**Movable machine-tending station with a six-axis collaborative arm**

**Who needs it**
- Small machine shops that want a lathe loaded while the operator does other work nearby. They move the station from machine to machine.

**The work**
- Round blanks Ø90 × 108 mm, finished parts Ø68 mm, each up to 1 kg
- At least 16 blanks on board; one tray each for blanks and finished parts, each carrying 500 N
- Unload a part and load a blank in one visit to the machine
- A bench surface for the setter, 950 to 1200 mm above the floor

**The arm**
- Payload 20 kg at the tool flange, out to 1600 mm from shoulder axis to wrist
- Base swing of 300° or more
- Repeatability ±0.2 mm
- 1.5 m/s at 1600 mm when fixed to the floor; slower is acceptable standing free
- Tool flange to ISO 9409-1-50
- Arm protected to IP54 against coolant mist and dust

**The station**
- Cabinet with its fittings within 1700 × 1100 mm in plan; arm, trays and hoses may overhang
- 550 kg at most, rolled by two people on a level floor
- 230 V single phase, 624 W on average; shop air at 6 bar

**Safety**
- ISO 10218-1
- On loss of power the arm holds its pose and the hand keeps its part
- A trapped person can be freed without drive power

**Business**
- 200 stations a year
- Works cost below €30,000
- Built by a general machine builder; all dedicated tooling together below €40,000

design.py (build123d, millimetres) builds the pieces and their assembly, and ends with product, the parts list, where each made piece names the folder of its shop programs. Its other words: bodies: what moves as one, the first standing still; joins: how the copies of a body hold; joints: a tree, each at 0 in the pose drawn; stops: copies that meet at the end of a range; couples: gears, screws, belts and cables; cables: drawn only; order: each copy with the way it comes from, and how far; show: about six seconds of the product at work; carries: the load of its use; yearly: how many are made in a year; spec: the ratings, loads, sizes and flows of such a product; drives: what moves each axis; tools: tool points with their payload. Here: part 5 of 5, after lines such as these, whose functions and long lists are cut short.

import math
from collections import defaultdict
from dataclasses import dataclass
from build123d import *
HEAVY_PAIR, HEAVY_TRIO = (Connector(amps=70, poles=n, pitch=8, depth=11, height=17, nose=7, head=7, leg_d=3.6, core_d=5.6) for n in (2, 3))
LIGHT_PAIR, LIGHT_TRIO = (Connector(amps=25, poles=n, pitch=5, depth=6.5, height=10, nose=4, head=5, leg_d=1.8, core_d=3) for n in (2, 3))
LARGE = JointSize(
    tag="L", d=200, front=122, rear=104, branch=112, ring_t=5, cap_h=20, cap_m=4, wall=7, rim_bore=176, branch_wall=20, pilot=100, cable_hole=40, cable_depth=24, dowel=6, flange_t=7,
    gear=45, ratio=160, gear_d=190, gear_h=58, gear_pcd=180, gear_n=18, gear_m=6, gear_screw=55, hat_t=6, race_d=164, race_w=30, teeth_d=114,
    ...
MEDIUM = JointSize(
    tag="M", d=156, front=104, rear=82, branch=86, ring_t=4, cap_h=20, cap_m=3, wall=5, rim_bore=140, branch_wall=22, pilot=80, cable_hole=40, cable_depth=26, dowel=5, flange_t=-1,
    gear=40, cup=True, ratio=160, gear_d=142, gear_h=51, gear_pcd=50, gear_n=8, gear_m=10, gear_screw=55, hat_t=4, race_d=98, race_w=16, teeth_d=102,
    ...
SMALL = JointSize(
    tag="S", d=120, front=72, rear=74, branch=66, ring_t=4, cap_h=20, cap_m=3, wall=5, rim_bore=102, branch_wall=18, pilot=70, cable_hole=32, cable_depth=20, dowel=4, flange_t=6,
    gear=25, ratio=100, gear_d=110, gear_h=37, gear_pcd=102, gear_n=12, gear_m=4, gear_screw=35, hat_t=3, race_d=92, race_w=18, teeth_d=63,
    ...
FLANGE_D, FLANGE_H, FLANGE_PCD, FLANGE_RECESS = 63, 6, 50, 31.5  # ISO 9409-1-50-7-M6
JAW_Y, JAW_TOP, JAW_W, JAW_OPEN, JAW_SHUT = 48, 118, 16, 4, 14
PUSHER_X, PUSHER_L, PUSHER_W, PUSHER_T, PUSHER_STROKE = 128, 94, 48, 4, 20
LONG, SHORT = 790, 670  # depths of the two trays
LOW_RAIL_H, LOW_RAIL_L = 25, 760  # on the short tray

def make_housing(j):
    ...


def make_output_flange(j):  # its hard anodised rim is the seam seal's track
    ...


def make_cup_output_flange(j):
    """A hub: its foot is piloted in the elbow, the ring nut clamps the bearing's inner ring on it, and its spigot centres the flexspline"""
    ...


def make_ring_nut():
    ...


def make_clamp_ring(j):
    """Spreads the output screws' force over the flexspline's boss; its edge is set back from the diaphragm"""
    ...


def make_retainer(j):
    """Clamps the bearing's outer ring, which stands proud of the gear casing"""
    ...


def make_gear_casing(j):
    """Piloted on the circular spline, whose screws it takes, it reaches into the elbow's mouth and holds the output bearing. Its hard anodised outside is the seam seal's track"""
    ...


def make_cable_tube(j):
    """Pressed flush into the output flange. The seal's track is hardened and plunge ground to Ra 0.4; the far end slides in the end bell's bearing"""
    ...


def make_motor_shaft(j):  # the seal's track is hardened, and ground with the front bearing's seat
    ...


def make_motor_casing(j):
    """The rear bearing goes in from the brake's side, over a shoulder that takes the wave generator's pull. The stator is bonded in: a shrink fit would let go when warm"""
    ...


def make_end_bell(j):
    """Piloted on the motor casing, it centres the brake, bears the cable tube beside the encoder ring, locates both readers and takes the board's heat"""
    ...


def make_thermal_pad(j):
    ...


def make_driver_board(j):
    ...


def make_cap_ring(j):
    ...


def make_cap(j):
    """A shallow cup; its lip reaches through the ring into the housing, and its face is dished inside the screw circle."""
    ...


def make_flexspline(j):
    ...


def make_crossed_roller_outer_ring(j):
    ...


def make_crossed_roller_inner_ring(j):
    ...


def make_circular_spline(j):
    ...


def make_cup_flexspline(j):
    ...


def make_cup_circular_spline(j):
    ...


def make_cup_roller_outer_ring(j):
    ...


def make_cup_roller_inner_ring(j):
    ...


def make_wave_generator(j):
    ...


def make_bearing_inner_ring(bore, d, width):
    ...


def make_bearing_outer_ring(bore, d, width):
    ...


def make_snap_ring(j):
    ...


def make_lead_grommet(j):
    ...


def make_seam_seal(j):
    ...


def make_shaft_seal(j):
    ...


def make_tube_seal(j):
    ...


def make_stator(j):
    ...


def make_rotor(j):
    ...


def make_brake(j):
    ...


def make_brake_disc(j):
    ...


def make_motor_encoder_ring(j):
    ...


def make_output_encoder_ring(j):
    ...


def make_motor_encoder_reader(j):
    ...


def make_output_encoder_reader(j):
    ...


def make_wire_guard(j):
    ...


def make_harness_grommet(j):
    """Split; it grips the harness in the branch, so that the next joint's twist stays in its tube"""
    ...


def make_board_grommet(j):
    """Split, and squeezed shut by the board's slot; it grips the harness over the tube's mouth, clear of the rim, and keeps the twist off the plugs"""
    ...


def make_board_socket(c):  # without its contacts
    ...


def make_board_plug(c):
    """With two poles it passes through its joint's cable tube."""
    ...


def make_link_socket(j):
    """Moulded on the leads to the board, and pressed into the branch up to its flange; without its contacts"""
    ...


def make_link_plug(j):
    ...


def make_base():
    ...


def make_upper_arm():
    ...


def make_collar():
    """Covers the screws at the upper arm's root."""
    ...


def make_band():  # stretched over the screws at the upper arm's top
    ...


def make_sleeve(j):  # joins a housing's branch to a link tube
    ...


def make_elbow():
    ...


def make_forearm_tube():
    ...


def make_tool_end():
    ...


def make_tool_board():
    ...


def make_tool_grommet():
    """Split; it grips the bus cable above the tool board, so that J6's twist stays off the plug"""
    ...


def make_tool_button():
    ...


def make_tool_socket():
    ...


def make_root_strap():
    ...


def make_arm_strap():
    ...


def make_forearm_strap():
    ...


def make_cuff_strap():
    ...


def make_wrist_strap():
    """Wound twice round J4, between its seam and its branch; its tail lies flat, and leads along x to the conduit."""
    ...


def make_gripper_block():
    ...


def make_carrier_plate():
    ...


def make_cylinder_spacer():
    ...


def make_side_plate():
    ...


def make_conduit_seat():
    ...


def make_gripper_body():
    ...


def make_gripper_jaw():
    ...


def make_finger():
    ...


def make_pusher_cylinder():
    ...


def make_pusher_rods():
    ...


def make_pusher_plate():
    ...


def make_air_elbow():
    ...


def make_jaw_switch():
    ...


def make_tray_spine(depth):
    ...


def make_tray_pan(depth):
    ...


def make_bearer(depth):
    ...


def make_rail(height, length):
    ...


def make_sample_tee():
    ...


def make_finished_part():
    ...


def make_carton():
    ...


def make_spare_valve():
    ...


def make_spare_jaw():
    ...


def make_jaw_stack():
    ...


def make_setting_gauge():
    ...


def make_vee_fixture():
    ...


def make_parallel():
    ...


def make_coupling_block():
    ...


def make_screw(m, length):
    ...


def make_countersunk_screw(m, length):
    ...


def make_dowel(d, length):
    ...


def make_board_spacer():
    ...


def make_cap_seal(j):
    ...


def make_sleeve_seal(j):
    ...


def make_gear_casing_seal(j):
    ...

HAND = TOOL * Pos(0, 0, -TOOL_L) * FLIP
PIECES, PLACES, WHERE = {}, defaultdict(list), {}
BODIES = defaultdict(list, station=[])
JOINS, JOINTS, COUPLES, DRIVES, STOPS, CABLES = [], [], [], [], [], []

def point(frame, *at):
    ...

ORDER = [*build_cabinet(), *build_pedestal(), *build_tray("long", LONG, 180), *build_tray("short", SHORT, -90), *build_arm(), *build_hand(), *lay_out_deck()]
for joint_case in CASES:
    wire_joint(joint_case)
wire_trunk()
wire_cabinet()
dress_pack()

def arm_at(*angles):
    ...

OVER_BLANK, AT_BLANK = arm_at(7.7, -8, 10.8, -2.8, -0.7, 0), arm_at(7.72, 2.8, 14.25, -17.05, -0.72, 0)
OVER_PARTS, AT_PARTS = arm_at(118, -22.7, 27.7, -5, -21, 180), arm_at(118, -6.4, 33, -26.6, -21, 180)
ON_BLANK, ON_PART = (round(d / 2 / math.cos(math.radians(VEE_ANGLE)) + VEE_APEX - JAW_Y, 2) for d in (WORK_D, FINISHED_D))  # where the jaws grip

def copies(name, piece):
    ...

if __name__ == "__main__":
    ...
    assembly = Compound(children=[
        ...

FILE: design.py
        *copies("Tray spine short", make_tray_spine(SHORT)),  # Tray spine short
        *copies("Tray pan short", make_tray_pan(SHORT)),  # Tray pan short
        *copies("Bearer short", make_bearer(SHORT)),  # Bearer short
        *copies("Low rail", make_rail(LOW_RAIL_H, LOW_RAIL_L)),  # Low rail
        *copies("Finished part", make_finished_part()),  # Finished part
        *copies("Base", make_base()),  # Base
        *copies("Screw M6x10", make_screw(6, 10)),  # Screw M6x10
        *copies("Screw M10x30", make_screw(10, 30)),  # Screw M10x30
        *copies("Output flange L", make_output_flange(LARGE)),  # Output flange L
        *copies("Cable tube L", make_cable_tube(LARGE)),  # Cable tube L
        *copies("Seam seal L", make_seam_seal(LARGE)),  # Seam seal L
        *copies("Wire guard L", make_wire_guard(LARGE)),  # Wire guard L
        *copies("Flexspline L", make_flexspline(LARGE)),  # Flexspline L
        *copies("Crossed roller outer ring L", make_crossed_roller_outer_ring(LARGE)),  # Crossed roller outer ring L
        *copies("Crossed roller inner ring L", make_crossed_roller_inner_ring(LARGE)),  # Crossed roller inner ring L
        *copies("Circular spline L", make_circular_spline(LARGE)),  # Circular spline L
        *copies("Wave generator L", make_wave_generator(LARGE)),  # Wave generator L
        *copies("Tube seal L", make_tube_seal(LARGE)),  # Tube seal L
        *copies("Motor shaft L", make_motor_shaft(LARGE)),  # Motor shaft L
        *copies("Bearing inner ring 75x95x10", make_bearing_inner_ring(75, 95, 10)),  # Bearing inner ring 75x95x10
        *copies("Bearing outer ring 75x95x10", make_bearing_outer_ring(75, 95, 10)),  # Bearing outer ring 75x95x10
        *copies("Bearing inner ring 50x65x7", make_bearing_inner_ring(50, 65, 7)),  # Bearing inner ring 50x65x7
        *copies("Bearing outer ring 50x65x7", make_bearing_outer_ring(50, 65, 7)),  # Bearing outer ring 50x65x7
        *copies("Housing L", make_housing(LARGE)),  # Housing L
        *copies("Shaft seal L", make_shaft_seal(LARGE)),  # Shaft seal L
        *copies("Rotor L", make_rotor(LARGE)),  # Rotor L
        *copies("Stator L", make_stator(LARGE)),  # Stator L
        *copies("Motor casing L", make_motor_casing(LARGE)),  # Motor casing L
        *copies("Brake L", make_brake(LARGE)),  # Brake L
        *copies("Brake disc L", make_brake_disc(LARGE)),  # Brake disc L
        *copies("Motor encoder ring L", make_motor_encoder_ring(LARGE)),  # Motor encoder ring L
        *copies("Output encoder ring L", make_output_encoder_ring(LARGE)),  # Output encoder ring L
        *copies("Motor encoder reader L", make_motor_encoder_reader(LARGE)),  # Motor encoder reader L
        *copies("Output encoder reader L", make_output_encoder_reader(LARGE)),  # Output encoder reader L
        *copies("End bell L", make_end_bell(LARGE)),  # End bell L
        *copies("Bearing inner ring 25x32x4", make_bearing_inner_ring(*LARGE.tube_bearing)),  # Bearing inner ring 25x32x4
        *copies("Bearing outer ring 25x32x4", make_bearing_outer_ring(*LARGE.tube_bearing)),  # Bearing outer ring 25x32x4
        *copies("Thermal pad L", make_thermal_pad(LARGE)),  # Thermal pad L
        *copies("Driver board L", make_driver_board(LARGE)),  # Driver board L
        *copies("Cap ring L", make_cap_ring(LARGE)),  # Cap ring L
        *copies("Cap L", make_cap(LARGE)),  # Cap L
        *copies("Cap seal L", make_cap_seal(LARGE)),  # Cap seal L
        *copies("Snap ring L", make_snap_ring(LARGE)),  # Snap ring L
        *copies("Lead grommet L", make_lead_grommet(LARGE)),  # Lead grommet L
        *copies("Harness grommet L", make_harness_grommet(LARGE)),  # Harness grommet L
        *copies("Board grommet L", make_board_grommet(LARGE)),  # Board grommet L
        *copies("Board socket 2x70A", make_board_socket(HEAVY_PAIR)),  # Board socket 2x70A
        *copies("Board plug 2x70A", make_board_plug(HEAVY_PAIR)),  # Board plug 2x70A
        *copies("Board socket 3x70A", make_board_socket(HEAVY_TRIO)),  # Board socket 3x70A
        *copies("Board plug 3x70A", make_board_plug(HEAVY_TRIO)),  # Board plug 3x70A
        *copies("Board socket 2x25A", make_board_socket(LIGHT_PAIR)),  # Board socket 2x25A
        *copies("Board plug 2x25A", make_board_plug(LIGHT_PAIR)),  # Board plug 2x25A
        *copies("Board socket 3x25A", make_board_socket(LIGHT_TRIO)),  # Board socket 3x25A
        *copies("Board plug 3x25A", make_board_plug(LIGHT_TRIO)),  # Board plug 3x25A
        *copies("Screw M5x25", make_screw(5, 25)),  # Screw M5x25
        *copies("Screw M6x55", make_screw(6, 55)),  # Screw M6x55
        *copies("Screw M8x40", make_screw(8, 40)),  # Screw M8x40
        *copies("Dowel 2x10", make_dowel(2, 10)),  # Dowel 2x10
        *copies("Screw M2x12", make_screw(2, 12)),  # Screw M2x12
        *copies("Screw M4x35", make_screw(4, 35)),  # Screw M4x35
        *copies("Screw M3x8", make_screw(3, 8)),  # Screw M3x8
        *copies("Dowel 6x10", make_dowel(6, 10)),  # Dowel 6x10
        *copies("Screw M4x25", make_screw(4, 25)),  # Screw M4x25
        *copies("Upper arm", make_upper_arm()),  # Upper arm
        *copies("Screw M6x30", make_screw(6, 30)),  # Screw M6x30
        *copies("Collar", make_collar()),  # Collar
        *copies("Countersunk screw M4x12", make_countersunk_screw(4, 12)),  # Countersunk screw M4x12
        *copies("Elbow", make_elbow()),  # Elbow
        *copies("Forearm tube", make_forearm_tube()),  # Forearm tube
        *copies("Tool end", make_tool_end()),  # Tool end
        *copies("Output flange M", make_cup_output_flange(MEDIUM)),  # Output flange M
        *copies("Cable tube M", make_cable_tube(MEDIUM)),  # Cable tube M
        *copies("Seam seal M", make_seam_seal(MEDIUM)),  # Seam seal M
        *copies("Flexspline M", make_cup_flexspline(MEDIUM)),  # Flexspline M
        *copies("Crossed roller outer ring M", make_cup_roller_outer_ring(MEDIUM)),  # Crossed roller outer ring M
        *copies("Crossed roller inner ring M", make_cup_roller_inner_ring(MEDIUM)),  # Crossed roller inner ring M
        *copies("Circular spline M", make_cup_circular_spline(MEDIUM)),  # Circular spline M
        *copies("Wave generator M", make_wave_generator(MEDIUM)),  # Wave generator M
        *copies("Tube seal M", make_tube_seal(MEDIUM)),  # Tube seal M
        *copies("Motor shaft M", make_motor_shaft(MEDIUM)),  # Motor shaft M
        *copies("Bearing inner ring 55x72x9", make_bearing_inner_ring(55, 72, 9)),  # Bearing inner ring 55x72x9
        *copies("Bearing outer ring 55x72x9", make_bearing_outer_ring(55, 72, 9)),  # Bearing outer ring 55x72x9
        *copies("Bearing inner ring 40x52x7", make_bearing_inner_ring(40, 52, 7)),  # Bearing inner ring 40x52x7
        *copies("Bearing outer ring 40x52x7", make_bearing_outer_ring(40, 52, 7)),  # Bearing outer ring 40x52x7
        *copies("Housing M", make_housing(MEDIUM)),  # Housing M
        *copies("Shaft seal M", make_shaft_seal(MEDIUM)),  # Shaft seal M
        *copies("Rotor M", make_rotor(MEDIUM)),  # Rotor M
        *copies("Stator M", make_stator(MEDIUM)),  # Stator M
        *copies("Motor casing M", make_motor_casing(MEDIUM)),  # Motor casing M
        *copies("Brake M", make_brake(MEDIUM)),  # Brake M
        *copies("Brake disc M", make_brake_disc(MEDIUM)),  # Brake disc M
        *copies("End bell M", make_end_bell(MEDIUM)),  # End bell M
        *copies("Cap ring M", make_cap_ring(MEDIUM)),  # Cap ring M
        *copies("Cap M", make_cap(MEDIUM)),  # Cap M
        *copies("Cap seal M", make_cap_seal(MEDIUM)),  # Cap seal M
        *copies("Snap ring M", make_snap_ring(MEDIUM)),  # Snap ring M
        *copies("Lead grommet M", make_lead_grommet(MEDIUM)),  # Lead grommet M
        *copies("Board grommet M", make_board_grommet(MEDIUM)),  # Board grommet M
        *copies("Link socket M", make_link_socket(MEDIUM)),  # Link socket M
        *copies("Link plug M", make_link_plug(MEDIUM)),  # Link plug M
        *copies("Gear casing M", make_gear_casing(MEDIUM)),  # Gear casing M
        *copies("Gear casing seal M", make_gear_casing_seal(MEDIUM)),  # Gear casing seal M
        *copies("Retainer M", make_retainer(MEDIUM)),  # Retainer M
        *copies("Ring nut M", make_ring_nut()),  # Ring nut M
        *copies("Clamp ring M", make_clamp_ring(MEDIUM)),  # Clamp ring M
        *copies("Screw M10x55", make_screw(10, 55)),  # Screw M10x55
        *copies("Countersunk screw M4x16", make_countersunk_screw(4, 16)),  # Countersunk screw M4x16
        *copies("Screw M4x30", make_screw(4, 30)),  # Screw M4x30
        *copies("Dowel 5x10", make_dowel(5, 10)),  # Dowel 5x10
        *copies("Screw M3x25", make_screw(3, 25)),  # Screw M3x25
        *copies("Output flange S", make_output_flange(SMALL)),  # Output flange S
        *copies("Cable tube S", make_cable_tube(SMALL)),  # Cable tube S
        *copies("Seam seal S", make_seam_seal(SMALL)),  # Seam seal S
        *copies("Wire guard S", make_wire_guard(SMALL)),  # Wire guard S
        *copies("Flexspline S", make_flexspline(SMALL)),  # Flexspline S
        *copies("Crossed roller outer ring S", make_crossed_roller_outer_ring(SMALL)),  # Crossed roller outer ring S
        *copies("Crossed roller inner ring S", make_crossed_roller_inner_ring(SMALL)),  # Crossed roller inner ring S
        *copies("Circular spline S", make_circular_spline(SMALL)),  # Circular spline S
        *copies("Wave generator S", make_wave_generator(SMALL)),  # Wave generator S
        *copies("Tube seal S", make_tube_seal(SMALL)),  # Tube seal S
        *copies("Motor shaft S", make_motor_shaft(SMALL)),  # Motor shaft S
        *copies("Bearing inner ring 30x42x7", make_bearing_inner_ring(30, 42, 7)),  # Bearing inner ring 30x42x7
        *copies("Bearing outer ring 30x42x7", make_bearing_outer_ring(30, 42, 7)),  # Bearing outer ring 30x42x7
        *copies("Housing S", make_housing(SMALL)),  # Housing S
        *copies("Shaft seal S", make_shaft_seal(SMALL)),  # Shaft seal S
        *copies("Rotor S", make_rotor(SMALL)),  # Rotor S
        *copies("Stator S", make_stator(SMALL)),  # Stator S
        *copies("Motor casing S", make_motor_casing(SMALL)),  # Motor casing S
        *copies("Brake S", make_brake(SMALL)),  # Brake S
        *copies("Brake disc S", make_brake_disc(SMALL)),  # Brake disc S
        *copies("Motor encoder ring S", make_motor_encoder_ring(SMALL)),  # Motor encoder ring S
        *copies("Output encoder ring S", make_output_encoder_ring(SMALL)),  # Output encoder ring S
        *copies("Motor encoder reader S", make_motor_encoder_reader(SMALL)),  # Motor encoder reader S
        *copies("Output encoder reader S", make_output_encoder_reader(SMALL)),  # Output encoder reader S
        *copies("End bell S", make_end_bell(SMALL)),  # End bell S
        *copies("Bearing inner ring 17x23x4", make_bearing_inner_ring(*SMALL.tube_bearing)),  # Bearing inner ring 17x23x4
        *copies("Bearing outer ring 17x23x4", make_bearing_outer_ring(*SMALL.tube_bearing)),  # Bearing outer ring 17x23x4
        *copies("Thermal pad S", make_thermal_pad(SMALL)),  # Thermal pad S
        *copies("Driver board S", make_driver_board(SMALL)),  # Driver board S
        *copies("Cap ring S", make_cap_ring(SMALL)),  # Cap ring S
        *copies("Cap S", make_cap(SMALL)),  # Cap S
        *copies("Cap seal S", make_cap_seal(SMALL)),  # Cap seal S
        *copies("Snap ring S", make_snap_ring(SMALL)),  # Snap ring S
        *copies("Lead grommet S", make_lead_grommet(SMALL)),  # Lead grommet S
        *copies("Harness grommet S", make_harness_grommet(SMALL)),  # Harness grommet S
        *copies("Board grommet S", make_board_grommet(SMALL)),  # Board grommet S
        *copies("Link socket S", make_link_socket(SMALL)),  # Link socket S
        *copies("Link plug S", make_link_plug(SMALL)),  # Link plug S
        *copies("Screw M3x16", make_screw(3, 16)),  # Screw M3x16
        *copies("Dowel 4x10", make_dowel(4, 10)),  # Dowel 4x10
        *copies("Tool button", make_tool_button()),  # Tool button
        *copies("Tool socket", make_tool_socket()),  # Tool socket
        *copies("Board spacer", make_board_spacer()),  # Board spacer
        *copies("Tool board", make_tool_board()),  # Tool board
        *copies("Tool grommet", make_tool_grommet()),  # Tool grommet
        *copies("Screw M3x10", make_screw(3, 10)),  # Screw M3x10
        *copies("Sleeve seal S", make_sleeve_seal(SMALL)),  # Sleeve seal S
        *copies("Sleeve S", make_sleeve(SMALL)),  # Sleeve S
        *copies("Screw M6x20", make_screw(6, 20)),  # Screw M6x20
        *copies("Sleeve seal M", make_sleeve_seal(MEDIUM)),  # Sleeve seal M
        *copies("Sleeve M", make_sleeve(MEDIUM)),  # Sleeve M
        *copies("Screw M8x25", make_screw(8, 25)),  # Screw M8x25
        *copies("Countersunk screw M6x16", make_countersunk_screw(6, 16)),  # Countersunk screw M6x16
        *copies("Band", make_band()),  # Band
        *copies("Root strap", make_root_strap()),  # Root strap
        *copies("Arm strap", make_arm_strap()),  # Arm strap
        *copies("Forearm strap", make_forearm_strap()),  # Forearm strap
        *copies("Cuff strap", make_cuff_strap()),  # Cuff strap
        *copies("Wrist strap", make_wrist_strap()),  # Wrist strap
        *copies("Gripper block", make_gripper_block()),  # Gripper block
        *copies("Conduit seat", make_conduit_seat()),  # Conduit seat
        *copies("Carrier plate", make_carrier_plate()),  # Carrier plate
        *copies("Side plate", make_side_plate()),  # Side plate
        *copies("Screw M4x10", make_screw(4, 10)),  # Screw M4x10
        *copies("Gripper body", make_gripper_body()),  # Gripper body
        *copies("Gripper jaw", make_gripper_jaw()),  # Gripper jaw
        *copies("Finger", make_finger()),  # Finger
        *copies("Jaw switch", make_jaw_switch()),  # Jaw switch
        *copies("Air elbow", make_air_elbow()),  # Air elbow
        *copies("Pusher cylinder", make_pusher_cylinder()),  # Pusher cylinder
        *copies("Pusher rods", make_pusher_rods()),  # Pusher rods
        *copies("Pusher plate", make_pusher_plate()),  # Pusher plate
        *copies("Screw M6x50", make_screw(6, 50)),  # Screw M6x50
        *copies("Cylinder spacer", make_cylinder_spacer()),  # Cylinder spacer
        *copies("Sample tee", make_sample_tee()),  # Sample tee
        *copies("Carton", make_carton()),  # Carton
        *copies("Spare valve", make_spare_valve()),  # Spare valve
        *copies("Spare jaw", make_spare_jaw()),  # Spare jaw
        *copies("Setting gauge", make_setting_gauge()),  # Setting gauge
        *copies("Jaw stack", make_jaw_stack()),  # Jaw stack
        *copies("Vee fixture", make_vee_fixture()),  # Vee fixture
        *copies("Coupling block", make_coupling_block()),  # Coupling block
        *copies("Parallel", make_parallel()),  # Parallel
    ])

product = {
    "name": "Six-axis collaborative arm workstation, 20 kg",
    "yearly": 200,
    "pieces": PIECES,
    "bodies": dict(BODIES),
    "joins": JOINS,
    "joints": JOINTS,
    "stops": STOPS,
    "couples": COUPLES,
    "drives": DRIVES,
    # Rated and peak: at J1 and J2 the reducer's highest mean torque (the motor gives 1008 N m) and its repeated peak; at J3 and the wrist what motor and drive give (J3's reducer bears 586 and 841).
    # Load diagram: with 20 kg on top of the hand, J3 and the wrist stay within their ratings everywhere (J3: 373 N m at most), and J2 to nine tenths of the reach (915 at full reach);
    # the controller allows the last tenth in passing, and keeps the cubic mean over a cycle under the rating. The tending cycle asks about 400 of J2 and 250 of J3.
    # The brakes hold 1200 and 512 N m before the reducers' friction; a braked stop gives at most 1330 and 570, against momentary limits of 2033 and 1530.
    # Within the free-standing limits all feet stay down by 140 N m or more, with the arm's inertia and a full short tray counted.
    # The full speeds and peak torques stay locked until a switch can prove each foot's M10 floor anchor, which the site supplies; a foot then pulls 0.5 kN at J2's peak, and 2.3 kN at most.
    "tools": [{"on": "Tool end-1", "at": point(HAND), "payload_kg": 20}],
    "carries": [{"on": [f"Tray pan {tag}-1"], "newtons": 500} for tag in ("long", "short")],
    # Electrics
    # 230 V 20 A, 2.5 mm2: inlet gland, padlockable main switch, two-pole breaker, then the 24 V supply, the brake supply and, through two contactors in series, the controller's drive supply.
    # Earth: from the earth terminals, which bond rail and panel, to controller, both supplies, the arm's base and the cabinet's stud; a lead from the floor to each door.
    # 48 V 62 A, 135 A for 3 s, fused 63 A: FEP cores of 10 mm2 to J1, J2 and J3; from a 25 A fuse and the socket "wrist" on J3's board, 2.5 mm2 to the wrist.
    # It enters and leaves each board by the keyed sockets "tube" and "link" (70 A, wrist 25 A), and passes a keyed connector at the far end of each link tube.
    # 24 V 5 A: power supply to controller logic, PLC, safety relay and fan; 2.5 A of it runs in the bus cable to the joints' logic and the tool board.
    # 48 V 2.5 A from the brake supply, by two hard-wired stop rails that no motor can feed. The six-core bus cable carries both, with 24 V, ground and CAN:
    #   gate rail, 0.2 A, through a delayed contact of the safety relay: the only supply of the gate drivers;
    #   brake rail, 1.4 A, through an auxiliary contact of each contactor: the only supply of the brake coils; without it a gate on each board also shuts the drivers down.
    # Motors: three leads to the keyed socket "motor" of the joint's bridge (70 A, wrist 25 A); peak 45 A at J1 and J2, 21 A at J3, 8 A at J4 to J6.
    # Full torque lasts to 67 degrees/s (wrist 120), which is 2.2 m/s at full reach; the top speeds are reached with a weakened field.
    # Brakes: 48 V coils between the brake rail and each board's low-side switch, socket "brake"; rail and switch are read back at every stop.
    # Encoders: 5 V from each board, sockets "motor encoder" (A, B, Z) and "output encoder" (SPI). Logic and encoders stay alive on the 24 V through a stop.
    # Safety-rated limits: two processors on each board read one encoder each; either shuts the gate drivers and the brake by itself, and the controller stops the other joints.
    # Tool button and tool socket: inputs and outputs of the tool board. Jaw switches: PLC. The machine's cable: PLC, and its two stop channels to the safety relay.
    # Stop button: two NC contacts to the safety relay, which at once takes the valves' 24 V away and has the controller brake the arm.
    # Its delayed contacts then drop both contactors and both stop rails, so that the bridges are dead and the brakes shut whatever a processor or transistor does.
    # It resets only by the white button beside the stop, and only if both mirror contacts have closed.
    # Brake release without drive power (ISO 10218-1): while the other white button is held it feeds the brake rail alone, and tells the PLC. The selector beside it steps
    # through the axes; the chosen board opens its brake, and shuts it again above 5 degrees/s. It opens past a limit too, and with one encoder failed, when the other watches the speed. Other buttons: PLC inputs.
    # In a power cut the mains plug goes into the portable battery supply, which feeds the 24 V and brake supplies; the contactors stay open.
    # Air: 5.5 bar from the regulator, whose non-return valve keeps it in if the compressor stops. The grippers' bistable valves keep their grip without power; the pushers' valves vent. The exhaust is led outside.
    "cables": CABLES,
    "order": ORDER,
    "show": [{"move": {**OVER_BLANK, "lower jaw": JAW_OPEN}, "seconds": 0.6}, {"move": AT_BLANK, "seconds": 0.6}, {"move": {"lower jaw": ON_BLANK}, "seconds": 0.3},
             {"move": OVER_BLANK, "seconds": 0.6}, {"move": {**OVER_PARTS, "upper jaw": ON_PART}, "seconds": 1.6}, {"move": AT_PARTS, "seconds": 0.6},
             {"move": {"upper jaw": JAW_OPEN}, "seconds": 0.3}, {"move": {**OVER_PARTS, "upper pusher": PUSHER_STROKE}, "seconds": 0.6},
             {"move": {**arm_at(0, 0, 0, 0, 0, 0), "lower jaw": 0, "upper jaw": 0, "upper pusher": 0}, "seconds": 1.6}],
    "spec": {"grams": 485000, "volts": 230, "watts": 624, "mates": [["Tool end-1", f"PCD {FLANGE_PCD}"]]},
}
